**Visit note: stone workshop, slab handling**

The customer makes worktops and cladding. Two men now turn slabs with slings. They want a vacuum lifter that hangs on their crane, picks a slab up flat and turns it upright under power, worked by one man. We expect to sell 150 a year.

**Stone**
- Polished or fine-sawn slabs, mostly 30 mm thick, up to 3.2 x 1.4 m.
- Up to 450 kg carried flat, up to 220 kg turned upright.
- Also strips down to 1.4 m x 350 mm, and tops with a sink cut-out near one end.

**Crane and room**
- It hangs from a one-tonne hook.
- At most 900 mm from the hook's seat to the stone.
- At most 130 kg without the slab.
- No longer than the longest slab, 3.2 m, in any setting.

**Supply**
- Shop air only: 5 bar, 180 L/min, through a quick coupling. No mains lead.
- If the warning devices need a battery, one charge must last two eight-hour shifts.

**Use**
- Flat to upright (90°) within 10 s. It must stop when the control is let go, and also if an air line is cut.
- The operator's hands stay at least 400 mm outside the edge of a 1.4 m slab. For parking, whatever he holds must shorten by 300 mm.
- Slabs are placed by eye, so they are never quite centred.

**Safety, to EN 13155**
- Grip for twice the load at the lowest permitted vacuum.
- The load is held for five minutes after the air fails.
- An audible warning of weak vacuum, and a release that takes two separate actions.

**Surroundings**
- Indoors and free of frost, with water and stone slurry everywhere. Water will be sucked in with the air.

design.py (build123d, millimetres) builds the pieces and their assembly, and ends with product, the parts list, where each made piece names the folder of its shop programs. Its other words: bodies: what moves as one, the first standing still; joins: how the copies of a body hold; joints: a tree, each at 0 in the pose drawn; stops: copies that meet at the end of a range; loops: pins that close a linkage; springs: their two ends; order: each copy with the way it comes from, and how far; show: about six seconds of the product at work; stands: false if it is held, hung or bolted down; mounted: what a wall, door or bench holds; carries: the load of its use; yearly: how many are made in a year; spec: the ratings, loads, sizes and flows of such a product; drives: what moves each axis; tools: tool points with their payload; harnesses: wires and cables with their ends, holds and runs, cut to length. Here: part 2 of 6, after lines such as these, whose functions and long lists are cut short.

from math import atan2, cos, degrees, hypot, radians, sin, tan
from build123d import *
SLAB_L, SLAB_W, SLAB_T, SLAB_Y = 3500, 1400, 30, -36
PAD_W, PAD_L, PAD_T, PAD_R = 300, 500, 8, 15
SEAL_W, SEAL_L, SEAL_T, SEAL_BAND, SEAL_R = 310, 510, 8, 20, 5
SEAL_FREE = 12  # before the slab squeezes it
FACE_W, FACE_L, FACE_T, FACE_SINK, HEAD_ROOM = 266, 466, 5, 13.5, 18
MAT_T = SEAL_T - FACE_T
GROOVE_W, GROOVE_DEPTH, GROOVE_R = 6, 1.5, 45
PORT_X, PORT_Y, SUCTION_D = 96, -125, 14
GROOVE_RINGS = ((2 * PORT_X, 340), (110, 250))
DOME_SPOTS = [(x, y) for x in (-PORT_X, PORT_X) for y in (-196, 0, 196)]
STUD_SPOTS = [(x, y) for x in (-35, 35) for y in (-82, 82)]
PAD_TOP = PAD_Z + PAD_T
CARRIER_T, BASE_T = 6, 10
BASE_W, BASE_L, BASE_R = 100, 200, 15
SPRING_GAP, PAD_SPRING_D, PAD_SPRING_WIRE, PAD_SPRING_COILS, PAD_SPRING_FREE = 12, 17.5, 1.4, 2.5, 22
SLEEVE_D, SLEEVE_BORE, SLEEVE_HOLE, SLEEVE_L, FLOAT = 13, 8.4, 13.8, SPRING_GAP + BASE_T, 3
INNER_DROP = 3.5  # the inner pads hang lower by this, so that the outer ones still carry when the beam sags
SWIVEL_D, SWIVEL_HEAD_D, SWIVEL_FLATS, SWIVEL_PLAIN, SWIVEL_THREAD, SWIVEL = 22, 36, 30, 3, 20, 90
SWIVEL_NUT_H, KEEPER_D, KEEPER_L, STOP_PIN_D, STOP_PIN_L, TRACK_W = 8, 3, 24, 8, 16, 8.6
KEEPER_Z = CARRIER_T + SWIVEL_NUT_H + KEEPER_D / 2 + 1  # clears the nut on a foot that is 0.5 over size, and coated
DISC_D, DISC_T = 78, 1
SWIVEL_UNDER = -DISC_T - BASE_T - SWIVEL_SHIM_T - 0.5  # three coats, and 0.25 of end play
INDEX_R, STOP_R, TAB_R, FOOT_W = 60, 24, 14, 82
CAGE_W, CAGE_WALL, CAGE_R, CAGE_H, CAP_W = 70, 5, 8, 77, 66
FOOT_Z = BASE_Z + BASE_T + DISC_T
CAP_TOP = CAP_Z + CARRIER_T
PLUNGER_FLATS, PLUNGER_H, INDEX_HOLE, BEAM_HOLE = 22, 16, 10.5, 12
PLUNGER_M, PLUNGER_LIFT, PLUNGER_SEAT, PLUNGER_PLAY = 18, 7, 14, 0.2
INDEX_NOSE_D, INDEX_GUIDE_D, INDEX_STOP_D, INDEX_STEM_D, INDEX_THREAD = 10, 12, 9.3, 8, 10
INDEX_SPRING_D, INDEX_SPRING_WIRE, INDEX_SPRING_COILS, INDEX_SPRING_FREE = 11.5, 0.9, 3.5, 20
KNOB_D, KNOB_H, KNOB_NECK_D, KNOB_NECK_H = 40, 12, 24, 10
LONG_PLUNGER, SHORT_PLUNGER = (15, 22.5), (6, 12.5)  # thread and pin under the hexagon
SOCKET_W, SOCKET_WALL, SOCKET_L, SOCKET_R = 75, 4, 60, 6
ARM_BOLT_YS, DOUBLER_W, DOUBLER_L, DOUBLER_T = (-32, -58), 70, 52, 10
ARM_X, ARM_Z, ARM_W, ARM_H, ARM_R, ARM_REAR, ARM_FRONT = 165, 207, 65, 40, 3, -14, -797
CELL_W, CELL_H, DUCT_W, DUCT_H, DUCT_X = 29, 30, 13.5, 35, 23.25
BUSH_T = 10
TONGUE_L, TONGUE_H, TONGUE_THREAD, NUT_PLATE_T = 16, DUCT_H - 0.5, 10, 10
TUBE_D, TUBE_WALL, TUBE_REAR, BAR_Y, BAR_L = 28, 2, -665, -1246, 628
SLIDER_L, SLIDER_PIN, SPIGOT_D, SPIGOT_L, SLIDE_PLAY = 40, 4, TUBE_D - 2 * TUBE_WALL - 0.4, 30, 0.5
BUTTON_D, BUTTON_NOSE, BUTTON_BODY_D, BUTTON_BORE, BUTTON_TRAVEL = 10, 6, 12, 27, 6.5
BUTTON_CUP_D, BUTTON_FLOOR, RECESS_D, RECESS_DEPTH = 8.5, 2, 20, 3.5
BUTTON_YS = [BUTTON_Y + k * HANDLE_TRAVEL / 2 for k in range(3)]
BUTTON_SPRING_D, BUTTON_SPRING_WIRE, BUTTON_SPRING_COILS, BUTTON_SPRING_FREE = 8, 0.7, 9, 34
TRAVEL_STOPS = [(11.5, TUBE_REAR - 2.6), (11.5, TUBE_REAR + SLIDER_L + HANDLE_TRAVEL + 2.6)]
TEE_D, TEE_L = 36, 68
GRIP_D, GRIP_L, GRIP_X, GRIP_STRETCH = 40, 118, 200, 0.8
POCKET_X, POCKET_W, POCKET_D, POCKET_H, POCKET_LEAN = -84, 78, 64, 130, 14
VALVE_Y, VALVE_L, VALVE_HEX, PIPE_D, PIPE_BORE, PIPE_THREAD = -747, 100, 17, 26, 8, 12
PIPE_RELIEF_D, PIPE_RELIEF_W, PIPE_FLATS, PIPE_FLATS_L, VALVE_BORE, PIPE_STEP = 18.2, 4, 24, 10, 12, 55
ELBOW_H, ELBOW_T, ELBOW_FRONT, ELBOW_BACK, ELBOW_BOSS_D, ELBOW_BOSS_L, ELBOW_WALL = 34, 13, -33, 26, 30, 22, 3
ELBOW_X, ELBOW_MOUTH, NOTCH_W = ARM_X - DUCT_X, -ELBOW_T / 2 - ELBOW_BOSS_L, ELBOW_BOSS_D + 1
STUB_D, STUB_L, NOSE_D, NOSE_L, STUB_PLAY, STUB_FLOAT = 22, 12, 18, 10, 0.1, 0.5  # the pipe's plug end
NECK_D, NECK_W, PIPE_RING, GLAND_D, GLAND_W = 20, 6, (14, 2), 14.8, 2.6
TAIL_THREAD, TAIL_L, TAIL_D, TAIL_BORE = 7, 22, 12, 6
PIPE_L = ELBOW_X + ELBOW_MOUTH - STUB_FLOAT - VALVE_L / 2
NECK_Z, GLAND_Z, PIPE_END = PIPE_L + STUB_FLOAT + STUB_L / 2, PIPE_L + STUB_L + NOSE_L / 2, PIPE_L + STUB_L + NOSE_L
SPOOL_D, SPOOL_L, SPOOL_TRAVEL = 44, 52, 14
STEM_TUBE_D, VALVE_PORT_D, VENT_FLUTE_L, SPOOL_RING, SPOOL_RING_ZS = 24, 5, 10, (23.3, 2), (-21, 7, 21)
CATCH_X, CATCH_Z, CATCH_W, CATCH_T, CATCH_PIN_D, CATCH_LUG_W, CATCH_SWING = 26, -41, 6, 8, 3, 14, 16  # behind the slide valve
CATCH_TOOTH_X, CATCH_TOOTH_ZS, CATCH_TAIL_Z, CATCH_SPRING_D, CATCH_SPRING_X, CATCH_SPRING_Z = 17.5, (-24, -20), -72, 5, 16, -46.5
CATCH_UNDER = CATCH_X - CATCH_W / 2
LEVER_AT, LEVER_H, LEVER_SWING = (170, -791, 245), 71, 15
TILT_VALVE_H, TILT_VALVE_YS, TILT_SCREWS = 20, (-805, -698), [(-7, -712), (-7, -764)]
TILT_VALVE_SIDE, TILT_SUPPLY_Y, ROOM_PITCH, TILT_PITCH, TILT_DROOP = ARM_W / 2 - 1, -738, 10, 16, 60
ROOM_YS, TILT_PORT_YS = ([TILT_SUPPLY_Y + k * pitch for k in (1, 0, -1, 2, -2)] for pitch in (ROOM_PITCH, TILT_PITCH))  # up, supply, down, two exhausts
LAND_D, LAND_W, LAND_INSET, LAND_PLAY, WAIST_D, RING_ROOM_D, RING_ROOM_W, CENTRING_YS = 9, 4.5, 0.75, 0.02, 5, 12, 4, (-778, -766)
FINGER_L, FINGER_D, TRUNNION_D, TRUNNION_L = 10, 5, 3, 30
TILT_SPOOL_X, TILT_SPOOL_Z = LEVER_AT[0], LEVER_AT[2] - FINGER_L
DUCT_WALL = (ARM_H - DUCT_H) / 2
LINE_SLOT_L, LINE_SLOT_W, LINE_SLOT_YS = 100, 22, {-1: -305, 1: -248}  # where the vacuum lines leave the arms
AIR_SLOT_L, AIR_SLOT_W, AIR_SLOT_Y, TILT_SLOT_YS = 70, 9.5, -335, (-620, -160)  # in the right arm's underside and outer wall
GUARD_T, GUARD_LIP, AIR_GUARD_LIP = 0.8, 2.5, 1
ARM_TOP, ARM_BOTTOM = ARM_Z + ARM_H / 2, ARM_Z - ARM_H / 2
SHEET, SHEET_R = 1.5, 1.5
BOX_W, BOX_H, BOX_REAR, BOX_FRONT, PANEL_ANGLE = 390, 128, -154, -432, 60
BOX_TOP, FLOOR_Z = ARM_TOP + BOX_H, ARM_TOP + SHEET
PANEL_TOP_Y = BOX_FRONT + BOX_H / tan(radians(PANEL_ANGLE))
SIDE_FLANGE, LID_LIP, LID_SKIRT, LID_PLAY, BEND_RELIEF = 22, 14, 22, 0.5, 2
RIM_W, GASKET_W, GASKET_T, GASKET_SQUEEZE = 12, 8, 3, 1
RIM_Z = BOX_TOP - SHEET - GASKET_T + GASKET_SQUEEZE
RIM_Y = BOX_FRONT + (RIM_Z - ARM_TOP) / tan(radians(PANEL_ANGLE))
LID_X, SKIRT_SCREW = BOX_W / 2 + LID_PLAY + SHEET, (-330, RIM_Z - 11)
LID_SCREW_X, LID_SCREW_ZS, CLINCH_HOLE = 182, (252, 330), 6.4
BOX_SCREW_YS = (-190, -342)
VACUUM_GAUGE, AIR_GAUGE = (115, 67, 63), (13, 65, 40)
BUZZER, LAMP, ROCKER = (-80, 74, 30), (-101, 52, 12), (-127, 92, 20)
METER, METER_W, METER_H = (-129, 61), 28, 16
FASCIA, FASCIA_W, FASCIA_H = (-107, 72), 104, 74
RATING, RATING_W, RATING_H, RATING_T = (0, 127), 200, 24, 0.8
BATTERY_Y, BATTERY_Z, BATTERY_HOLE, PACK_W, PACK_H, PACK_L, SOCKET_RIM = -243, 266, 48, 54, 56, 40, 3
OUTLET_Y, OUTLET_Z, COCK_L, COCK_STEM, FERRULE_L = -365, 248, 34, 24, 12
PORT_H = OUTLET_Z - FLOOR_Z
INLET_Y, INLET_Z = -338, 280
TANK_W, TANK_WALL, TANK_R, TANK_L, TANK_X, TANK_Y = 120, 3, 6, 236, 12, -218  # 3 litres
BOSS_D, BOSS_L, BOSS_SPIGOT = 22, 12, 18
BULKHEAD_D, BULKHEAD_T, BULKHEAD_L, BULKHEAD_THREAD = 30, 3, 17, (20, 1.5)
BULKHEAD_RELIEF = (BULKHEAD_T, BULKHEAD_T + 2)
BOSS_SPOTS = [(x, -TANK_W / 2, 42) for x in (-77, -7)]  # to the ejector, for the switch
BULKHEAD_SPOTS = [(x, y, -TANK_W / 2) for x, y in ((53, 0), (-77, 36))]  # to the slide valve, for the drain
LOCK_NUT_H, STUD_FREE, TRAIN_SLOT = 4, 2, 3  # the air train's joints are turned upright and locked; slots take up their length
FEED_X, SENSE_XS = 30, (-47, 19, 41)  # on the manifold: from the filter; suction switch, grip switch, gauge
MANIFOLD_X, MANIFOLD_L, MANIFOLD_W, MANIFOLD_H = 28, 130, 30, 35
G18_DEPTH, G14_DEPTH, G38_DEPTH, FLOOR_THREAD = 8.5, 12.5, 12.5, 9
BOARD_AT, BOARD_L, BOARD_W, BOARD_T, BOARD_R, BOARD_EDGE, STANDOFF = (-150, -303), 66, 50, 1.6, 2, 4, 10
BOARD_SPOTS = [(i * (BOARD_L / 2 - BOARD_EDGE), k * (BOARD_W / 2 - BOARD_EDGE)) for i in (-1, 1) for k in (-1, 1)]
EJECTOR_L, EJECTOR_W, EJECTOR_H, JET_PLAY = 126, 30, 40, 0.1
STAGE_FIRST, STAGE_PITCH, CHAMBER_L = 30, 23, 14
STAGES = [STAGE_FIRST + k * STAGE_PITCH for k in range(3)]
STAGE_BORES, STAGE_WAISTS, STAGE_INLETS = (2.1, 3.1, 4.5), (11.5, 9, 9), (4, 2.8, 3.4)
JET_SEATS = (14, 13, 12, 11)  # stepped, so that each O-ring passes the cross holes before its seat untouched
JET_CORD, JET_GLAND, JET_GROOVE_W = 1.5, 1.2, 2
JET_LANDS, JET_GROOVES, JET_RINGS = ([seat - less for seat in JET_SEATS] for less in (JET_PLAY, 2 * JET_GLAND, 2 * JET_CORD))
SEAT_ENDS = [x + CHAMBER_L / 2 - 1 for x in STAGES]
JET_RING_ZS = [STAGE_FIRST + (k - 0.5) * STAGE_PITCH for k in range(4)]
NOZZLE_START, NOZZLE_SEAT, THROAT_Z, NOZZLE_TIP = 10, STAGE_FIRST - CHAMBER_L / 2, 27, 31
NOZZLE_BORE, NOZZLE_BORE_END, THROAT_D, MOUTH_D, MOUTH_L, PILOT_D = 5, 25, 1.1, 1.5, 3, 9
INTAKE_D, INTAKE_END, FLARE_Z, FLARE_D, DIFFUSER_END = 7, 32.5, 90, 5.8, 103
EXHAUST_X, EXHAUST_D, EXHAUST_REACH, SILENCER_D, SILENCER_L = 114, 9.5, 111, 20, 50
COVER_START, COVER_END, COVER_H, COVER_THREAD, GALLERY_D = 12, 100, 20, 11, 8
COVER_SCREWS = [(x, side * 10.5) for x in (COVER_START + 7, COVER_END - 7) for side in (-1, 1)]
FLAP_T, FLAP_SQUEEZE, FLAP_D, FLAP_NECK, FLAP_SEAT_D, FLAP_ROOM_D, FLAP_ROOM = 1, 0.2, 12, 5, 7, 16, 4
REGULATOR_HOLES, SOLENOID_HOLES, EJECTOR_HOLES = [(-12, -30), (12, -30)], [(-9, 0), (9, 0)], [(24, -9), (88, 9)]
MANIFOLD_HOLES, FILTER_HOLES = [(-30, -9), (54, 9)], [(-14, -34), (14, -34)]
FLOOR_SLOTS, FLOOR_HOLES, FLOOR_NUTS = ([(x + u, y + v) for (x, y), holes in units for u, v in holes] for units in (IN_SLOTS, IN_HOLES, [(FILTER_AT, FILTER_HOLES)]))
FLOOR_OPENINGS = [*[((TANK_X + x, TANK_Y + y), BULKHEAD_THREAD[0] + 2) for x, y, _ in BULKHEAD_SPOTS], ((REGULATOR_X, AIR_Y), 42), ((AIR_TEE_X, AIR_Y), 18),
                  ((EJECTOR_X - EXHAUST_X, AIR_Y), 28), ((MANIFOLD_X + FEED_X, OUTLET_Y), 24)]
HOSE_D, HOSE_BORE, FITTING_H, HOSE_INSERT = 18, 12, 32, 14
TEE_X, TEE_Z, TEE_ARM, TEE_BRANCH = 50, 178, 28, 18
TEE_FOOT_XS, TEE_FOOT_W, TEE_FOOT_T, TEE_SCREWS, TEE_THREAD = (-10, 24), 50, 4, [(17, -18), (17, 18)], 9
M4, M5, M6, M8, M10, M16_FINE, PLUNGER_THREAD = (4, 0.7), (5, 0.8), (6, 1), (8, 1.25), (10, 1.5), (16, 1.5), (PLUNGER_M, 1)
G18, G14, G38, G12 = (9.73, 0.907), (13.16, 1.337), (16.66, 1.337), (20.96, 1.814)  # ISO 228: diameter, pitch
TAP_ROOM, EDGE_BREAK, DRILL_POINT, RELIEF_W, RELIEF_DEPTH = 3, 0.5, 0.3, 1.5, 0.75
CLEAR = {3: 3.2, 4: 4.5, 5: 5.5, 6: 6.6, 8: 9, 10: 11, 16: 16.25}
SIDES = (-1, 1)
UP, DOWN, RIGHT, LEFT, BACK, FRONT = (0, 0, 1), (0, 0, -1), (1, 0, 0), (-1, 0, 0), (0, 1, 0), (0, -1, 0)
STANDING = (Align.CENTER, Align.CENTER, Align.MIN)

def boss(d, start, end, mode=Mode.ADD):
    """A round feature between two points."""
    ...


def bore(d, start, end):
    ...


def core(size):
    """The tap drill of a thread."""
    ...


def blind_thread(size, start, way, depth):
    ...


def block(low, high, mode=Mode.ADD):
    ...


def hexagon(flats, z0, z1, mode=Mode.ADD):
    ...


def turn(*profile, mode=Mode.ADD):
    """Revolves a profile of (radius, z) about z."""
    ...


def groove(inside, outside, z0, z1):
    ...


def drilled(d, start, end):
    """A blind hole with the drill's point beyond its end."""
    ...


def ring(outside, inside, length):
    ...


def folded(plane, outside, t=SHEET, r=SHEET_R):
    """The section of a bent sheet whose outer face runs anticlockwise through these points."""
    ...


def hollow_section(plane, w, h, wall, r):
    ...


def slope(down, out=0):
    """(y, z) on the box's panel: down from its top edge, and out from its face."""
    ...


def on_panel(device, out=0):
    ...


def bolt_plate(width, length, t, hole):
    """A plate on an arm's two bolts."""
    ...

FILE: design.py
def cap_plate(reach):
    """It reaches so far toward -x, the beam's end."""
    with BuildPart() as part:
        with BuildSketch():
            with Locations((CAP_W / 2, 0)):
                RectangleRounded(CAP_W / 2 + reach, CAP_W, CAGE_R - (CAGE_W - CAP_W) / 2, align=(Align.MAX, Align.CENTER))
            Circle(PLUNGER_M / 2, mode=Mode.SUBTRACT)  # M18 x 1
        extrude(amount=CARRIER_T)
    return part.part


def make_cage_cap():
    return cap_plate(CAP_W / 2)


def make_inner_cap():
    """Its overhang carries the hose tee."""
    with BuildPart() as part:
        add(cap_plate(TEE_X + TEE_FOOT_XS[1] + 1))
        with Locations([(-TEE_X - x, y) for x, y in TEE_SCREWS]):
            Hole(M5[0] / 2)
    return part.part


def make_cage_foot():
    with BuildPart() as part:
        with BuildSketch() as outline:
            RectangleRounded(FOOT_W, FOOT_W, 12)
            with Locations((0, -INDEX_R / 2)):
                SlotCenterToCenter(INDEX_R, 2 * TAB_R, rotation=90)
            fillet([v for v in outline.vertices() if hypot(abs(v.X) - TAB_R, v.Y + FOOT_W / 2) < 1], 10)
            Circle(CLEAR[16] / 2, mode=Mode.SUBTRACT)
            with Locations((0, -INDEX_R)):
                Circle(PLUNGER_M / 2, mode=Mode.SUBTRACT)  # M18 x 1
            with Locations((0, STOP_R)):
                Circle(STOP_PIN_D / 2, mode=Mode.SUBTRACT)
        extrude(amount=CARRIER_T)
    return part.part


def make_base_plate():
    """Turned over for the right-hand pads."""
    with BuildPart() as part:
        with BuildSketch():
            Circle(INDEX_R + TAB_R)
            Rectangle(BASE_L, BASE_L, align=(Align.MIN, Align.CENTER), mode=Mode.SUBTRACT)
            RectangleRounded(BASE_W, BASE_L, BASE_R)
            Circle(SWIVEL_D / 2, mode=Mode.SUBTRACT)
            with PolarLocations(INDEX_R, 3, 180, SWIVEL, endpoint=True):
                Circle(INDEX_HOLE / 2, mode=Mode.SUBTRACT)
            with Locations(STUD_SPOTS):
                Circle(SLEEVE_HOLE / 2, mode=Mode.SUBTRACT)
            with BuildLine(mode=Mode.PRIVATE):
                track = CenterArc((0, 0), STOP_R, 0, SWIVEL)
            SlotArc(track.edge(), TRACK_W, mode=Mode.SUBTRACT)  # for the stop pin
        extrude(amount=BASE_T / 2, both=True)
    return part.part


def make_swivel_disc():
    with BuildPart() as part:
        with BuildSketch():
            Circle(DISC_D / 2)
            Circle(SWIVEL_D / 2 + 0.2, mode=Mode.SUBTRACT)
            with Locations((0, STOP_R)):
                Circle(TRACK_W / 2, mode=Mode.SUBTRACT)
        extrude(amount=DISC_T)
    return part.part


def make_swivel_pin():
    """The origin is on the shoulder that the foot is clamped to."""
    r, head, stud, under = SWIVEL_D / 2 - 0.05, SWIVEL_HEAD_D / 2, M16_FINE[0] / 2, SWIVEL_UNDER
    end = PAD_TOP + FLOAT - FOOT_Z
    with BuildPart() as part:
        turn((0, end), (head - 1, end), (head, end + 1), (head, under), (r, under), (r, 0),
             (stud, 0), (stud, SWIVEL_THREAD - 1), (stud - 1, SWIVEL_THREAD), (0, SWIVEL_THREAD))
        bore(KEEPER_D, (0, -head, KEEPER_Z), (0, head, KEEPER_Z))  # for the pin that keeps the nut on
        for side in SIDES:
            with Locations((side * (SWIVEL_FLATS + head) / 2, 0, end)):
                Box(head, SWIVEL_HEAD_D, under - end, align=STANDING, mode=Mode.SUBTRACT)
    return part.part


def make_spring_sleeve():
    return ring(SLEEVE_D, SLEEVE_BORE, SLEEVE_L)


def make_inner_sleeve():
    return ring(SLEEVE_D, SLEEVE_BORE, SLEEVE_L + INNER_DROP)


def make_pad_spring():
    return ring(PAD_SPRING_D, PAD_SPRING_D - 2 * PAD_SPRING_WIRE, SPRING_GAP)


def make_pad_plate():
    """Turned over for the right-hand pads."""
    with BuildPart() as part:
        with BuildSketch():
            RectangleRounded(PAD_W, PAD_L, PAD_R)
        extrude(amount=PAD_T / 2, both=True)
        with Locations(DOME_SPOTS):
            Hole(CLEAR[6] / 2)
        with Locations(STUD_SPOTS):
            Hole(4)  # M8
        with Locations((-PORT_X, PORT_Y)):
            Hole(G38[0] / 2)  # G3/8
    return part.part


def make_face_plate():
    """Carries the mat, and backs the seal against the air's push"""
    with BuildPart() as part:
        with BuildSketch():
            RectangleRounded(FACE_W, FACE_L, PAD_R)
            with Locations(STUD_SPOTS):
                Circle(HEAD_ROOM / 2, mode=Mode.SUBTRACT)
            with Locations([(side * PORT_X, PORT_Y) for side in SIDES]):
                Circle(SUCTION_D / 2, mode=Mode.SUBTRACT)
        extrude(amount=FACE_T)
        with Locations([Location((x, y, 0), (180, 0, 0)) for x, y in DOME_SPOTS]):
            CounterSinkHole(CLEAR[6] / 2, FACE_SINK / 2, counter_sink_angle=90)  # ISO 10642 M6
    return part.part


def make_pad_mat():
    """Its grooves lead the vacuum over the whole face"""
    with BuildPart() as part:
        with BuildSketch():
            RectangleRounded(FACE_W, FACE_L, PAD_R)
            with Locations([(side * PORT_X, PORT_Y) for side in SIDES] + DOME_SPOTS):
                Circle(SUCTION_D / 2, mode=Mode.SUBTRACT)
            with Locations(STUD_SPOTS):
                Circle(HEAD_ROOM / 2, mode=Mode.SUBTRACT)
        extrude(amount=MAT_T)
        with BuildSketch():
            for w, length in GROOVE_RINGS:
                RectangleRounded(w + GROOVE_W, length + GROOVE_W, GROOVE_R + GROOVE_W / 2)
                RectangleRounded(w - GROOVE_W, length - GROOVE_W, GROOVE_R - GROOVE_W / 2, mode=Mode.SUBTRACT)
            Rectangle(FACE_W, GROOVE_W)
            Rectangle(GROOVE_W, FACE_L)
        extrude(amount=GROOVE_DEPTH, mode=Mode.SUBTRACT)
    return part.part


def make_pad_seal():
    with BuildPart() as part:
        with BuildSketch():
            RectangleRounded(SEAL_W, SEAL_L, SEAL_R)
            RectangleRounded(SEAL_W - 2 * SEAL_BAND, SEAL_L - 2 * SEAL_BAND, PAD_R, mode=Mode.SUBTRACT)
        extrude(amount=SEAL_FREE)
    return part.part


def plunger_body(thread):
    """The origin of a plunger's pieces is on the plate that it screws into."""
    r, flat = PLUNGER_M / 2, PLUNGER_FLATS / 2
    with BuildPart() as part:
        hexagon(PLUNGER_FLATS, 0, PLUNGER_H)
        turn((flat - EDGE_BREAK, PLUNGER_H), (flat + 2, PLUNGER_H - 2 - EDGE_BREAK), (flat + 2, PLUNGER_H), mode=Mode.SUBTRACT)
        turn((0, 0), (0, -thread), (r - RELIEF_DEPTH, -thread), (r, RELIEF_DEPTH - thread), (r, 0))
        groove(PLUNGER_M - 2 * RELIEF_DEPTH, PLUNGER_FLATS, -RELIEF_W, 0)
        bore(INDEX_GUIDE_D + PLUNGER_PLAY, (0, 0, -thread), (0, 0, PLUNGER_SEAT))
        Hole((INDEX_STEM_D + PLUNGER_PLAY) / 2)
    return part.part


def make_slide_plunger():
    return plunger_body(LONG_PLUNGER[0])


def make_swivel_plunger():
    return plunger_body(SHORT_PLUNGER[0])


def index_pin(guide, reach):
    """Nose, guide, the step that ends the lift, and the stem that the knob is tightened on"""
    steps = ((INDEX_NOSE_D, -reach, -guide), (INDEX_GUIDE_D, -guide, 0), (INDEX_STOP_D, 0, PLUNGER_SEAT - PLUNGER_LIFT),
             (INDEX_STEM_D, 0, PLUNGER_H), (M6[0], 0, PLUNGER_H + INDEX_THREAD))
    with BuildPart() as part:
        for d, z0, z1 in steps:
            boss(d, (0, 0, z0), (0, 0, z1))
        ends = part.edges().filter_by(GeomType.CIRCLE).sort_by(Axis.Z)
        chamfer([ends[0], ends[-1]], RELIEF_DEPTH)
        groove(M6[0] - 2 * RELIEF_DEPTH, INDEX_GUIDE_D, PLUNGER_H, PLUNGER_H + RELIEF_W)
    return part.part


def make_slide_index_pin():
    return index_pin(*LONG_PLUNGER)


def make_swivel_index_pin():
    return index_pin(*SHORT_PLUNGER)


def make_index_spring():
    return ring(INDEX_SPRING_D, INDEX_SPRING_D - 2 * INDEX_SPRING_WIRE, PLUNGER_SEAT)


def make_star_knob():
    with BuildPart() as part:
        with BuildSketch(Plane.XY.offset(KNOB_NECK_H)) as lobes:
            Circle(KNOB_D / 2)
            with PolarLocations(KNOB_D / 2 + 5, 6):
                Circle(8, mode=Mode.SUBTRACT)
            fillet(lobes.vertices(), 3)
        extrude(amount=KNOB_H)
        fillet(part.edges().group_by(Axis.Z)[-1], 2)
        turn((0, 0), (KNOB_NECK_D / 2 - 1, 0), (KNOB_NECK_D / 2 + 1, KNOB_NECK_H), (0, KNOB_NECK_H))
        bore(M6[0], (0, 0, 0), (0, 0, INDEX_THREAD + 2))
    return part.part


def make_hose_fitting():
    with BuildPart() as part:
        hexagon(26, 0, 12)
        turn((0, -7), (G38[0] / 2, -7), (G38[0] / 2, 12), (12.5, 12), (12.5, FITTING_H - 4), (11, FITTING_H), (0, FITTING_H))
        bore(HOSE_D, (0, 0, FITTING_H), (0, 0, FITTING_H - HOSE_INSERT))
        boss(HOSE_BORE, (0, 0, FITTING_H), (0, 0, FITTING_H - HOSE_INSERT))  # the barb
        Hole(PIPE_BORE / 2)
    return part.part


def make_hose_tee():
    """The barbed run lies along y, the tapped branch points to +x."""
    sole = CAP_TOP - TEE_Z
    with BuildPart() as part:
        with BuildSketch(Plane.XY.offset(sole)):  # the foot
            with Locations((sum(TEE_FOOT_XS) / 2, 0)):
                RectangleRounded(TEE_FOOT_XS[1] - TEE_FOOT_XS[0], TEE_FOOT_W, 4)
            with Locations(TEE_SCREWS):
                Circle(CLEAR[5] / 2, mode=Mode.SUBTRACT)
        extrude(amount=TEE_FOOT_T)
        block((-6, -20, sole), (6, 20, 0))
        boss(22, (0, 4 - TEE_ARM, 0), (0, TEE_ARM - 4, 0))
        boss(21.5, (0, 0, 0), (TEE_BRANCH, 0, 0))
        bore(G38[0], (TEE_BRANCH, 0, 0), (TEE_BRANCH - TEE_THREAD, 0, 0))  # G3/8, ISO 228
        for way in (Vector(BACK), Vector(FRONT)):
            bore(HOSE_D, way * (TEE_ARM - HOSE_INSERT), way * TEE_ARM)
            boss(HOSE_BORE, way * (TEE_ARM - HOSE_INSERT), way * TEE_ARM)
        bore(PIPE_BORE, (0, -TEE_ARM, 0), (0, TEE_ARM, 0))
        bore(PIPE_BORE - 0.5, (0, 0, 0), (TEE_ARM, 0, 0))
    return part.part


def make_tee_collet():
    with BuildPart() as part:
        turn((HOSE_D / 2, TEE_ARM - 4), (12, TEE_ARM - 4), (12, TEE_ARM), (HOSE_D / 2, TEE_ARM))
    return part.part


def make_slab():
    with BuildPart() as part:
        Box(SLAB_L, SLAB_W, SLAB_T, align=STANDING)
    return part.part


# ================================================================ handle
def handle_arm(side):
    """An extrusion of three cells: the handle's tube slides in the middle one, the lines lie in the others."""
    with BuildPart() as part:
        with BuildSketch(Plane.XZ.offset(-ARM_REAR)):
            RectangleRounded(ARM_W, ARM_H, ARM_R)
            RectangleRounded(CELL_W, CELL_H, 1, mode=Mode.SUBTRACT)
            with GridLocations(2 * DUCT_X, 0, 2, 1):
                RectangleRounded(DUCT_W, DUCT_H, 1, mode=Mode.SUBTRACT)
        extrude(amount=ARM_REAR - ARM_FRONT)
        with BuildSketch():  # underside
            with Locations([(0, y) for y in ARM_BOLT_YS]):
                Circle(CLEAR[8] / 2)
            with Locations(TRAVEL_STOPS):
                Circle(2.5)  # M5
            with Locations([(k * DUCT_X, ARM_FRONT + TONGUE_L / 2) for k in SIDES] + [(-side * DUCT_X, VALVE_Y + ELBOW_FRONT / 2)]):
                Circle(CLEAR[5] / 2)
        extrude(amount=-ARM_H, mode=Mode.SUBTRACT)
        with BuildSketch():  # top
            with Locations([(0, y) for y in BOX_SCREW_YS] + (TILT_SCREWS if side > 0 else [])):
                Circle(2.5)  # M5
        extrude(amount=ARM_H, mode=Mode.SUBTRACT)
        with BuildSketch(Plane.YZ.offset(-side * DUCT_X)):  # inner wall; the cross pipe slides into the notch with its hoses on
            SlotCenterPoint((ARM_FRONT, 0), (VALVE_Y, 0), NOTCH_W)
            with Locations((LINE_SLOT_YS[side], 0)):
                SlotOverall(LINE_SLOT_L, LINE_SLOT_W)
        extrude(amount=-side * DUCT_W, mode=Mode.SUBTRACT)
        if side < 0:
            with Locations([at(0, y, -ARM_H / 2, DOWN) for y in BUTTON_YS]):  # a fingertip follows the button in
                CounterBoreHole(INDEX_HOLE / 2, RECESS_D / 2, RECESS_DEPTH, ARM_H / 2)
        else:  # the tilt valve's lines
            with BuildSketch(Plane.YZ.offset(DUCT_X)):
                with Locations([(y, 0) for y in TILT_SLOT_YS]):
                    SlotOverall(LINE_SLOT_L, LINE_SLOT_W)
            extrude(amount=DUCT_W, mode=Mode.SUBTRACT)
            with BuildSketch():
                with Locations((DUCT_X, AIR_SLOT_Y)):
                    SlotOverall(AIR_SLOT_L, AIR_SLOT_W, rotation=90)
            extrude(amount=-ARM_H, mode=Mode.SUBTRACT)
    return part.part


def make_left_arm():
    return handle_arm(-1)


def make_right_arm():
    return handle_arm(1)


def edge_guard(length, width, lip):
    """A strip of U section round a slot where lines enter an arm"""
    with BuildPart() as part:
        for outer, inner, half, mode in ((lip, -GUARD_T, DUCT_WALL / 2 + GUARD_T, Mode.ADD), (2 * lip, 0, DUCT_WALL / 2, Mode.SUBTRACT)):
            with BuildSketch(Plane.YZ):
                SlotOverall(length + 2 * outer, width + 2 * outer)
                SlotOverall(length + 2 * inner, width + 2 * inner, mode=Mode.SUBTRACT)
            extrude(amount=half, both=True, mode=mode)
        block((-DUCT_WALL, -0.5, 0), (DUCT_WALL, 0.5, width), Mode.SUBTRACT)  # where its ends meet
    return part.part


def make_nut_plate():
    """Lies in the arm's middle cell"""
    return bolt_plate(CELL_W - 2, SOCKET_L - 4, NUT_PLATE_T, M8[0])


def make_end_bush():
    """The origin is on the arm's end face."""
    with BuildPart() as part:
        with BuildSketch(Plane.XZ):
            RectangleRounded(ARM_W, ARM_H, ARM_R)
            Circle(TUBE_D / 2 + 0.15, mode=Mode.SUBTRACT)
        extrude(amount=BUSH_T)
        chamfer(part.edges().group_by(Axis.Y)[0], EDGE_BREAK)
        with BuildSketch(Plane.XZ):  # tongues
            with GridLocations(2 * DUCT_X, 0, 2, 1):
                RectangleRounded(DUCT_W - SLIDE_PLAY, TONGUE_H, 1.5)
        extrude(amount=-TONGUE_L)
        for side in SIDES:
            blind_thread(M5, (side * DUCT_X, TONGUE_L / 2, -TONGUE_H / 2), UP, TONGUE_THREAD)
    return part.part


def make_handle_tube():
    """The origin is on the crossbar's axis; that end is coped to the tee sleeve."""
    length = TUBE_REAR - BAR_Y
    with BuildPart() as part:
        with BuildSketch(Plane.XZ):
            Circle(TUBE_D / 2)
            Circle(TUBE_D / 2 - TUBE_WALL, mode=Mode.SUBTRACT)
        extrude(amount=-length)
        bore(TEE_D, (-TEE_L, 0, 0), (TEE_L, 0, 0))
        bore(SLIDER_PIN, (-TUBE_D, length - SPIGOT_L / 2, 0), (TUBE_D, length - SPIGOT_L / 2, 0))
    return part.part


def make_tee_sleeve():
    with BuildPart() as part:
        boss(TEE_D, (-TEE_L / 2, 0, 0), (TEE_L / 2, 0, 0))
        chamfer(part.edges().filter_by(GeomType.CIRCLE), 1)
        bore(TUBE_D + 0.2, (-TEE_L, 0, 0), (TEE_L, 0, 0))
        chamfer(part.edges().filter_by(GeomType.CIRCLE).group_by(SortBy.RADIUS)[0], EDGE_BREAK)
        bore(6, (0, 0, 0), (0, -TEE_D, 0))  # M6
    return part.part


def make_crossbar():
    return ring(TUBE_D, TUBE_D - 2 * TUBE_WALL, BAR_L)


def make_slider():
    """The origin is on the tube's end"""
    with BuildPart() as part:
        with BuildSketch(Plane.XZ):
            RectangleRounded(CELL_W - SLIDE_PLAY, CELL_H - SLIDE_PLAY, 1.5)
        extrude(amount=-SLIDER_L)
        boss(SPIGOT_D, (0, 0, 0), (0, -SPIGOT_L, 0))
        chamfer(part.edges().sort_by(Axis.Y)[0], 1.5)
        bore(SLIDER_PIN, (-TUBE_D, -SPIGOT_L / 2, 0), (TUBE_D, -SPIGOT_L / 2, 0))
        bore(BUTTON_BODY_D, (0, SLIDER_L / 2, -CELL_H / 2), (0, SLIDER_L / 2, BUTTON_BORE - CELL_H / 2))
    return part.part


def make_lock_button():
    """A cup round its spring, guided over its whole length. The origin is on the floor of the left arm's middle cell"""
    r, body, cup, top = BUTTON_D / 2, BUTTON_BODY_D / 2 - 0.1, BUTTON_CUP_D / 2, BUTTON_BORE - BUTTON_TRAVEL
    with BuildPart() as part:
        turn((0, -BUTTON_NOSE), (r, -BUTTON_NOSE), (r, 0), (body, 0), (body, top), (cup, top), (cup, BUTTON_FLOOR), (0, BUTTON_FLOOR))
        fillet(part.edges().sort_by(Axis.Z)[0], 1.5)
    return part.part


def make_button_spring():
    return ring(BUTTON_SPRING_D, BUTTON_SPRING_D - 2 * BUTTON_SPRING_WIRE, BUTTON_BORE - BUTTON_FLOOR)


def make_pendant_pocket():
    """Holds the crane's pendant; the origin is the middle of its back."""
    w = POCKET_W / 2
    with BuildPart() as part:
        extrude(folded(Plane.XY, [(-w, 0), (-w, -POCKET_D), (w, -POCKET_D), (w, 0)]), POCKET_H / 2, both=True)
    return part.part


def make_pocket_back():
    h = POCKET_H / 2
    with BuildPart() as part:
        extrude(folded(Plane.YZ, [(SHEET + SHEET_R - POCKET_D, -h), (0, -h), (0, h)]), POCKET_W / 2 - SHEET, both=True)
    return part.part


def make_grip():
    with BuildPart() as part:
        Cylinder(GRIP_D / 2, GRIP_L, align=STANDING)
        fillet(part.edges().sort_by(Axis.Z)[-1], 6)
        fillet(part.edges().sort_by(Axis.Z)[0], 2)
        bore(TUBE_D - GRIP_STRETCH, (0, 0, 0), (0, 0, BAR_L / 2 - GRIP_X))
    return part.part


def make_valve_pipe():
    """G1/2 into the slide valve at z = 0. The other end plugs into its elbow at any angle: the stub bears, the O-ring on the nose seals"""
    steps = ((G12[0], -PIPE_THREAD), (PIPE_D, PIPE_L), (STUB_D - STUB_PLAY, PIPE_L + STUB_L), (NOSE_D - STUB_PLAY, PIPE_END))
    with BuildPart() as part:
        for d, z in steps:
            boss(d, (0, 0, 0), (0, 0, z))
        ends = part.edges().filter_by(GeomType.CIRCLE).sort_by(Axis.Z)
        chamfer([ends[0], ends[-1]], 1.2)
        groove(PIPE_RELIEF_D, 2 * PIPE_D, -PIPE_RELIEF_W, 0)
        for d, z, width in ((NECK_D, NECK_Z, NECK_W), (GLAND_D, GLAND_Z, GLAND_W)):
            groove(d, 2 * PIPE_D, z - width / 2, z + width / 2)
        with GridLocations(PIPE_FLATS + PIPE_D, 0, 2, 1):
            Box(PIPE_D, PIPE_D, PIPE_FLATS_L, align=STANDING, mode=Mode.SUBTRACT)
        drilled(VALVE_BORE, (0, 0, -PIPE_THREAD), (0, 0, PIPE_STEP))
        Hole(PIPE_BORE / 2)
    return part.part


def make_arm_elbow():
    """Flat, to fill an arm's duct. Its socket looks to -z, its G1/8 port to +y; either edge takes the screw"""
    step = ELBOW_MOUTH + STUB_L
    with BuildPart() as part:
        with BuildSketch():
            with Locations((0, ELBOW_FRONT)):
                RectangleRounded(ELBOW_H, ELBOW_BACK - ELBOW_FRONT, 2, align=(Align.CENTER, Align.MIN))
        extrude(amount=ELBOW_T / 2, both=True)
        boss(ELBOW_BOSS_D, (0, 0, 0), (0, 0, ELBOW_MOUTH))
        for d, z in ((STUB_D, step), (NOSE_D, step + NOSE_L), (VALVE_BORE, ELBOW_T / 2 - ELBOW_WALL)):
            bore(d, (0, 0, ELBOW_MOUTH), (0, 0, z))
        turn((0, step), (NOSE_D / 2 + EDGE_BREAK, step), (NOSE_D / 2, step + EDGE_BREAK), (0, step + EDGE_BREAK), mode=Mode.SUBTRACT)  # the O-ring's lead-in
        blind_thread(G18, (0, ELBOW_BACK, 0), FRONT, G18_DEPTH)
        drilled(core(G18), (0, ELBOW_BACK, 0), (0, ELBOW_WALL, 0))
        bore(M5[0], (0, 0, step - STUB_L / 2), (0, ELBOW_BOSS_D, step - STUB_L / 2))
        for side in SIDES:
            blind_thread(M5, (side * ELBOW_H / 2, ELBOW_FRONT / 2, 0), (-side, 0, 0), FLOOR_THREAD)
    return part.part


def make_hose_tail():
    """Its ferrule is crimped on the hose at the bench, and passes the arm's duct"""
    with BuildPart() as part:
        boss(G18[0], (0, 0, 0), (0, 0, -TAIL_THREAD))
        hexagon(11, 0, 5)
        boss(TAIL_D, (0, 0, 5), (0, 0, TAIL_L))
        Hole(TAIL_BORE / 2)
    return part.part

def make_slide_valve():
    """Along z, about the wall that parts the pads' end (-z) from the tank's; each end opens through a ring of holes."""
    shoulder = VALVE_L / 2 - VALVE_HEX
    with BuildPart() as part:
        Cylinder(STEM_TUBE_D / 2, VALVE_L)
        with BuildSketch(Plane.XY.offset(-shoulder)):  # vent flutes
            with PolarLocations(STEM_TUBE_D / 2, 6, 30):
                Circle(2)
        extrude(amount=VENT_FLUTE_L, mode=Mode.SUBTRACT)
        for side in SIDES:
            end, holes = side * VALVE_L / 2, side * SPOOL_TRAVEL / 2
            hexagon(27, end, side * shoulder)
            bore(G12[0], (0, 0, end), (0, 0, end - side * 14.5))
            bore(VALVE_BORE, (0, 0, end), (0, 0, side * 2))
            for spot in PolarLocations(STEM_TUBE_D, 6, 30):
                bore(VALVE_PORT_D, (0, 0, holes), spot.position + (0, 0, holes))
        heel, top, swing = -VALVE_L / 2, CATCH_X + CATCH_W / 2 + 1, radians(CATCH_SWING)
        block((G12[0] / 2 + 1, -CATCH_LUG_W / 2, heel), (top, CATCH_LUG_W / 2, -shoulder))
        with BuildSketch(Plane.XZ):  # the catch's slot: its floor is the stop both ways
            knee = CATCH_Z + CATCH_W / 2 * tan(swing / 2)
            Polygon((CATCH_UNDER - (knee - heel) * tan(swing), heel), (top, heel), (top, -shoulder), (CATCH_UNDER, -shoulder), (CATCH_UNDER, knee), align=None)
        extrude(amount=CATCH_T / 2 + 0.1, both=True, mode=Mode.SUBTRACT)
        bore(CATCH_PIN_D, (CATCH_X, -CATCH_LUG_W, CATCH_Z), (CATCH_X, CATCH_LUG_W, CATCH_Z))
        bore(CATCH_SPRING_D + 0.5, (CATCH_SPRING_X, 0, CATCH_SPRING_Z), (CATCH_X, 0, CATCH_SPRING_Z))
    return part.part


def make_release_catch():
    """Its tooth stands in the sleeve's way, and a push on the sleeve draws it further in. Only while the tail is pressed can the load be released (EN 13155)"""
    (root, face), back = CATCH_TOOTH_ZS, CATCH_UNDER + CATCH_W
    with BuildPart() as part:
        with BuildSketch(Plane.XZ) as outline:
            Polygon((CATCH_UNDER, CATCH_TAIL_Z), (back, CATCH_TAIL_Z), (back, face), (CATCH_TOOTH_X, face), (CATCH_TOOTH_X, root), (CATCH_UNDER, root), align=None)
            fillet(outline.vertices().group_by(Axis.X)[-1], 3)
            with Locations((CATCH_X, CATCH_Z)):
                Circle(CATCH_PIN_D / 2 + 0.05, mode=Mode.SUBTRACT)
        extrude(amount=CATCH_T / 2, both=True)
    return part.part


def make_valve_sleeve():
    """Its chamber joins both rings of holes. Slid to release, it shuts the tank's holes between two O-rings, then opens the pads' to the flutes."""
    with BuildPart() as part:
        Cylinder(SPOOL_D / 2, SPOOL_L)
        chamfer(part.edges().filter_by(GeomType.CIRCLE), 2)
        Hole(STEM_TUBE_D / 2 + 0.05)
        for z in SPOOL_RING_ZS:
            groove(0, SPOOL_RING[0] + 2 * SPOOL_RING[1], z - 1.3, z + 1.3)
        groove(0, STEM_TUBE_D + 7, SPOOL_RING_ZS[0] + 2.5, SPOOL_RING_ZS[1] - 2.5)
        groove(0, STEM_TUBE_D + 5, -SPOOL_L / 2, SPOOL_RING_ZS[0] - 2.5)
    return part.part


def make_tilt_valve():
    """The origin is on the right arm's top. Five ring rooms lie along the spool; each leads to a G1/8 port in the outer side."""
    (front, back), x, z = TILT_VALVE_YS, TILT_SPOOL_X - ARM_X, TILT_SPOOL_Z - ARM_TOP
    pivot, half = Vector(x, LEVER_AT[1], z + FINGER_L), Vector(TRUNNION_L / 2 + 0.1, 0, 0)
    with BuildPart() as part:
        block((-13, front, 0), (TILT_VALVE_SIDE, back, TILT_VALVE_H))
        chamfer(part.edges().filter_by(Axis.Z), 2)
        with Locations(pivot):
            Sphere(12.1, mode=Mode.SUBTRACT)
        with Locations(TILT_SCREWS):
            Hole(CLEAR[5] / 2)
        bore(TRUNNION_D + 0.05, pivot - half, pivot + half)
        bore(LAND_D, (x, front + 4, z), (x, back - 5, z))
        bore(2, (x, back - 5, z), (x, back, z))
        bore(RING_ROOM_D, *[(x, y, z) for y in CENTRING_YS])
        for y, port_y in zip(ROOM_YS, TILT_PORT_YS):
            mouth = Vector(TILT_VALVE_SIDE, port_y, TILT_VALVE_H / 2)
            bore(RING_ROOM_D, (x, y - RING_ROOM_W / 2, z), (x, y + RING_ROOM_W / 2, z))
            bore(3.5, (x, y, z), (x + LAND_D + 2, y, z))
            bore(3, (x + LAND_D, y, z), mouth - (G18_DEPTH - 1.5, 0, 0))
            bore(G18[0], mouth, mouth - (G18_DEPTH, 0, 0))
    return part.part


def make_tilt_spool():
    """Lapped into its bore along y. Centred, two lands shut the supply and leave both lines open to the exhausts, so that the hold valves close"""
    tongue, end_lands = LEVER_AT[1] + 8, [TILT_SUPPLY_Y + side * (TILT_SUPPLY_Y - CENTRING_YS[1] - LAND_W / 2) for side in SIDES]
    with BuildPart() as part:
        boss(WAIST_D, (0, tongue, 0), (0, end_lands[1], 0))
        for y in (CENTRING_YS[0] - LAND_W / 2, *end_lands, ROOM_YS[0] - LAND_INSET, ROOM_YS[2] + LAND_INSET):
            boss(LAND_D - LAND_PLAY, (0, y - LAND_W / 2, 0), (0, y + LAND_W / 2, 0))
        block((-4, LEVER_AT[1] - 5, -1.5), (4, tongue, 1.5))
        with Locations((0, LEVER_AT[1])):
            Hole(FINGER_D / 2 + 0.03)
    return part.part


def make_tilt_silencer():
    with BuildPart() as part:
        hexagon(13, 0, 4)
        turn((0, -6), (G18[0] / 2, -6), (G18[0] / 2, 4), (5.5, 4), (4, 15), (0, 15))
        bore(5, (0, 0, -6), (0, 0, 12))
    return part.part


def make_tilt_lever():
    with BuildPart() as part:
        turn((0, 0), (11, 0), (11, 14), (6.5, 40), (7.5, LEVER_H), (0, LEVER_H))
        fillet(part.edges().sort_by(Axis.Z)[-1], 4)
        Sphere(12)
        split(bisect_by=Plane.XY.offset(-2))
        boss(TRUNNION_D, (-TRUNNION_L / 2, 0, 0), (TRUNNION_L / 2, 0, 0))  # trunnion and finger
        boss(3, (0, 0, 0), (0, 0, -FINGER_L))
        with Locations((0, 0, -FINGER_L)):
            Sphere(FINGER_D / 2)
    return part.part


# ================================================================ control box
def panel_holes(plane, devices):
    with BuildSketch(plane) as holes:
        for x, down, d in devices:
            with Locations((x, -down)):
                Circle(d / 2 + 0.1)
        with Locations((METER[0], -METER[1])):
            Rectangle(METER_W + 0.2, METER_H + 0.2)
    return holes.sketch


def make_box_tray():
    """Floor, sloping panel, and the rim that the lid's gasket bears on."""
    with BuildPart() as part:
        extrude(folded(Plane.YZ, [(RIM_Y + RIM_W, RIM_Z), (RIM_Y, RIM_Z), (BOX_FRONT, ARM_TOP), (BOX_REAR - SHEET, ARM_TOP)]), BOX_W / 2, both=True)
        extrude(panel_holes(Plane(on_panel((0, 0))), (VACUUM_GAUGE, AIR_GAUGE, BUZZER, LAMP, ROCKER)), 2 * SHEET, both=True, mode=Mode.SUBTRACT)
        with BuildSketch(Plane.XY.offset(ARM_TOP)):
            with Locations(FLOOR_HOLES + [(side * ARM_X, y) for side in SIDES for y in BOX_SCREW_YS]):
                Circle(CLEAR[5] / 2)
            with Locations(FLOOR_SLOTS):
                SlotCenterToCenter(2 * TRAIN_SLOT, CLEAR[5])
            with Locations(FLOOR_NUTS):
                Circle(CLINCH_HOLE / 2)
            with Locations(BOARD_AT), Locations(BOARD_SPOTS):
                Circle(2.1)
            for spot, d in FLOOR_OPENINGS:
                with Locations(spot):
                    Circle(d / 2)
        extrude(amount=SHEET, mode=Mode.SUBTRACT)
    return part.part


def box_side(side, holes):
    x, back, top, rim_end = BOX_W / 2, BOX_REAR - SHEET, RIM_Z - SHEET, RIM_Y + RIM_W
    bend, eave = (outside - SHEET - SHEET_R - 1 for outside in (back, RIM_Z))
    toe, brow = (BOX_FRONT + SHEET / sin(radians(PANEL_ANGLE)) + (z - ARM_TOP) / tan(radians(PANEL_ANGLE)) for z in (FLOOR_Z, top))
    with BuildPart() as part:
        with BuildSketch(Plane.YZ.offset(x - SHEET)) as web:
            Polygon((toe, FLOOR_Z), (bend, FLOOR_Z), (bend, eave), (rim_end - BEND_RELIEF, eave), (rim_end - BEND_RELIEF, top), (brow, top), align=None)
            fillet(web.vertices().sort_by(Axis.X)[:2], SHEET_R + 0.5)
            for y, z, d in [*holes, (*SKIRT_SCREW, CLINCH_HOLE)]:
                with Locations((y, z)):
                    Circle(d / 2, mode=Mode.SUBTRACT)
        extrude(amount=SHEET)
        extrude(folded(Plane.XY.offset(FLOOR_Z), [(x, bend), (x, back), (x - SIDE_FLANGE, back)]), eave - 1 - FLOOR_Z, dir=UP)
        extrude(folded(Plane.XZ.offset(-rim_end), [(x, eave), (x, RIM_Z), (x - RIM_W, RIM_Z)]), bend - rim_end, dir=BACK)
        for z in LID_SCREW_ZS:
            bore(CLINCH_HOLE, (LID_SCREW_X, back, z), (LID_SCREW_X, back - SHEET, z))
        if side < 0:
            mirror(about=Plane.YZ, mode=Mode.REPLACE)
    return part.part


def make_left_side():
    return box_side(-1, [(OUTLET_Y, OUTLET_Z, 17), (BATTERY_Y, BATTERY_Z, BATTERY_HOLE + 0.3)])


def make_right_side():
    return box_side(1, [(OUTLET_Y, OUTLET_Z, 17), (INLET_Y, INLET_Z, 17)])


def make_box_lid():
    """Top and back; its lip laps over the panel and its skirts over the sides, so that water runs off outside."""
    over, corner = LID_PLAY + SHEET, SHEET + SHEET_R + 0.5
    brow, half = PANEL_TOP_Y - over / sin(radians(PANEL_ANGLE)), LID_X - corner
    skirts = [(LID_X, BOX_TOP - LID_SKIRT), (LID_X, BOX_TOP), (-LID_X, BOX_TOP), (-LID_X, BOX_TOP - LID_SKIRT)]
    with BuildPart() as part:
        extrude(folded(Plane.YZ, [(BOX_REAR, ARM_TOP), (BOX_REAR, BOX_TOP), (brow, BOX_TOP), slope(LID_LIP, over)]), half, both=True)
        extrude(folded(Plane.XZ.offset(corner - BOX_REAR), skirts), BOX_REAR - corner - brow - BEND_RELIEF, dir=FRONT)
        bore(CLEAR[5], (-LID_X, *SKIRT_SCREW), (LID_X, *SKIRT_SCREW))
        for side in SIDES:
            for z in LID_SCREW_ZS:
                bore(CLEAR[5], (side * LID_SCREW_X, BOX_REAR, z), (side * LID_SCREW_X, BOX_REAR - SHEET, z))
    return part.part


def make_lid_gasket():
    """A U of sponge under the lid, before the rims squeeze it"""
    x, back, front = BOX_W / 2 - SHEET - SHEET_R, BOX_REAR - SHEET - SHEET_R, RIM_Y + SHEET + SHEET_R
    with BuildPart() as part:
        with BuildSketch() as outline:
            with Locations((0, back)):
                Rectangle(2 * x, back - front, align=(Align.CENTER, Align.MAX))
                Rectangle(2 * (x - GASKET_W), back - front - GASKET_W, align=(Align.CENTER, Align.MAX), mode=Mode.SUBTRACT)
            fillet(outline.vertices(), 1)
        extrude(amount=GASKET_T)
    return part.part


def make_alarm_fascia():
    """The origin is the middle of the panel's top edge."""
    with BuildPart() as part:
        with BuildSketch():
            with Locations((FASCIA[0], -FASCIA[1])):
                RectangleRounded(FASCIA_W, FASCIA_H, 4)
        extrude(amount=SHEET)
        extrude(panel_holes(Plane.XY, (BUZZER, LAMP, ROCKER)), SHEET, mode=Mode.SUBTRACT)
    return part.part


def make_rating_plate():
    """On the panel, under the gauges"""
    with BuildPart() as part:
        with BuildSketch():
            RectangleRounded(RATING_W, RATING_H, 2)
        extrude(amount=RATING_T)
    return part.part


def make_tank_shell():
    """Square tube, to fill the back of the box"""
    with BuildPart() as part:
        extrude(hollow_section(Plane.YZ, TANK_W, TANK_W, TANK_WALL, TANK_R), TANK_L / 2, both=True)
        for spots, way in ((BOSS_SPOTS, BACK), (BULKHEAD_SPOTS, UP)):
            for spot in spots:
                bore(BOSS_SPIGOT, spot, Vector(spot) + Vector(way) * TANK_WALL)
    return part.part


def make_tank_end():
    """Covers half of the tube's wall, which leaves a corner for the seam"""
    with BuildPart() as part:
        with BuildSketch():
            RectangleRounded(TANK_W - TANK_WALL, TANK_W - TANK_WALL, TANK_R - TANK_WALL / 2)
        extrude(amount=TANK_WALL)
    return part.part


def make_tank_boss():
    with BuildPart() as part:
        turn((0, -TANK_WALL), (BOSS_SPIGOT / 2 - 0.1, -TANK_WALL), (BOSS_SPIGOT / 2 - 0.1, 0), (BOSS_D / 2, 0), (BOSS_D / 2, BOSS_L), (0, BOSS_L))
        chamfer(part.edges().sort_by(Axis.Z)[-1], EDGE_BREAK)
        Hole(G14[0] / 2)  # G1/4
    return part.part


def make_bulkhead_boss():
    """Welded from inside before the tank's ends go on. The tank stands on its collar, and its nut and G1/4 port lie open under the box"""
    with BuildPart() as part:
        for d, z in ((BOSS_SPIGOT - 0.2, -TANK_WALL), (BULKHEAD_D, BULKHEAD_T), (BULKHEAD_THREAD[0], BULKHEAD_L)):
            boss(d, (0, 0, 0), (0, 0, z))
        chamfer(part.edges().sort_by(Axis.Z)[-1], 1)
        groove(BOSS_SPIGOT, BULKHEAD_D, *BULKHEAD_RELIEF)
        Hole(G14[0] / 2)
    return part.part


def make_manifold():
    """G1/4 at each end for the pads and underneath for the filter, G1/8 on top for two switches and the gauge"""
    with BuildPart() as part:
        Box(MANIFOLD_L, MANIFOLD_W, MANIFOLD_H, align=STANDING)
        bore(core(G14), (-MANIFOLD_L, 0, PORT_H), (MANIFOLD_L, 0, PORT_H))
        bore(G14[0], (FEED_X, 0, 0), (FEED_X, 0, G14_DEPTH))
        bore(core(G14), (FEED_X, 0, 0), (FEED_X, 0, PORT_H - 1))
        for side in SIDES:
            bore(G14[0], (side * MANIFOLD_L / 2, 0, PORT_H), (side * (MANIFOLD_L / 2 - G14_DEPTH), 0, PORT_H))
        for x in SENSE_XS:
            bore(G18[0], (x, 0, MANIFOLD_H), (x, 0, MANIFOLD_H - G18_DEPTH))
            bore(core(G18), (x, 0, MANIFOLD_H), (x, 0, PORT_H))
        for x, y in MANIFOLD_HOLES:
            blind_thread(M5, (x, y, 0), UP, FLOOR_THREAD)
    return part.part


def make_alarm_board():
    with BuildPart() as part:
        with BuildSketch():
            RectangleRounded(BOARD_L, BOARD_W, BOARD_R)
            with Locations(BOARD_SPOTS):
                Circle(CLEAR[3] / 2, mode=Mode.SUBTRACT)
        extrude(amount=BOARD_T)
    return part.part


# ================================================================ ejector
def make_ejector_casing():
    """Air runs along +x: G3/8 in at the origin's face, G3/8 out underneath. Its pressure seats nozzle and diffuser on the bore's shoulder"""
    inlet = (0, 0, PORT_H)
    with BuildPart() as part:
        block((0, -EJECTOR_W / 2, 0), (EJECTOR_L, EJECTOR_W / 2, EJECTOR_H))
        for mouth, way, depth in ((inlet, RIGHT, G38_DEPTH + TAP_ROOM), ((EXHAUST_X, 0, 0), UP, PORT_H + 2)):
            bore(G38[0], mouth, Vector(mouth) + Vector(way) * G38_DEPTH)
            drilled(core(G38), mouth, Vector(mouth) + Vector(way) * depth)
        for d, x in (*zip(JET_SEATS, SEAT_ENDS), (EXHAUST_D, EXHAUST_REACH)):
            drilled(d, inlet, (x, 0, PORT_H))
        bore(JET_SEATS[-1], inlet, (DIFFUSER_END, 0, PORT_H))
        for x in STAGES:
            bore(GALLERY_D, (x, 0, EJECTOR_H), (x, 0, PORT_H))
        for x in STAGES[1:]:
            bore(FLAP_ROOM_D, (x, 0, EJECTOR_H), (x, 0, EJECTOR_H - FLAP_ROOM))
        for x, y in COVER_SCREWS:
            blind_thread(M4, (x, y, EJECTOR_H), DOWN, COVER_THREAD)
        for x, y in EJECTOR_HOLES:
            blind_thread(M5, (x, y, 0), UP, FLOOR_THREAD)
    return part.part


def jet_groove(k):
    groove(JET_GROOVES[k], JET_SEATS[k], JET_RING_ZS[k] - JET_GROOVE_W / 2, JET_RING_ZS[k] + JET_GROOVE_W / 2)


def make_ejector_nozzle():
    """A Laval nozzle along z; its pilot centres it in the diffuser"""
    r, pilot = JET_LANDS[0] / 2, (PILOT_D - JET_PLAY / 2) / 2
    with BuildPart() as part:
        turn((0, NOZZLE_START), (r - EDGE_BREAK, NOZZLE_START), (r, NOZZLE_START + EDGE_BREAK), (r, NOZZLE_SEAT), (pilot, NOZZLE_SEAT),
             (pilot, THROAT_Z - EDGE_BREAK), (pilot - EDGE_BREAK, THROAT_Z), (3, THROAT_Z), (1.6, NOZZLE_TIP), (0, NOZZLE_TIP))
        jet_groove(0)
        drilled(NOZZLE_BORE, (0, 0, NOZZLE_START), (0, 0, NOZZLE_BORE_END))
        turn((0, NOZZLE_SEAT), (THROAT_D / 2, NOZZLE_SEAT), (THROAT_D / 2, NOZZLE_TIP - MOUTH_L), (MOUTH_D / 2, NOZZLE_TIP), (0, NOZZLE_TIP), mode=Mode.SUBTRACT)
    return part.part


def make_ejector_diffuser():
    """All three stages in one piece, so that they stay in line; each draws through a cross hole where the bore widens"""
    with BuildPart() as part:
        for land, end in zip(JET_LANDS[1:], STAGES[1:] + [DIFFUSER_END]):
            boss(land, (0, 0, NOZZLE_SEAT), (0, 0, end))
        chamfer(part.edges().sort_by(Axis.Z)[-1], 0.3)
        for k in (1, 2, 3):
            jet_groove(k)
        bore(PILOT_D, (0, 0, NOZZLE_SEAT), (0, 0, THROAT_Z + EDGE_BREAK))
        drilled(INTAKE_D, (0, 0, NOZZLE_SEAT), (0, 0, INTAKE_END))
        for z, d, waist, inlet in zip(STAGES, STAGE_BORES, STAGE_WAISTS, STAGE_INLETS):
            groove(waist, JET_SEATS[0], z - CHAMBER_L / 2, z + CHAMBER_L / 2)
            drilled(d, (0, 0, DIFFUSER_END), (0, 0, z))
            bore(inlet, (0, -waist, z), (0, waist, z))
        turn((0, FLARE_Z), (STAGE_BORES[-1] / 2, FLARE_Z), (FLARE_D / 2, DIFFUSER_END), (0, DIFFUSER_END), mode=Mode.SUBTRACT)
    return part.part


def cover_outline():
    with BuildSketch() as outline:
        with Locations((COVER_START, 0)):
            Rectangle(COVER_END - COVER_START, EJECTOR_W, align=(Align.MIN, Align.CENTER))
        with Locations(COVER_SCREWS):
            Circle(CLEAR[4] / 2, mode=Mode.SUBTRACT)
    return outline.sketch
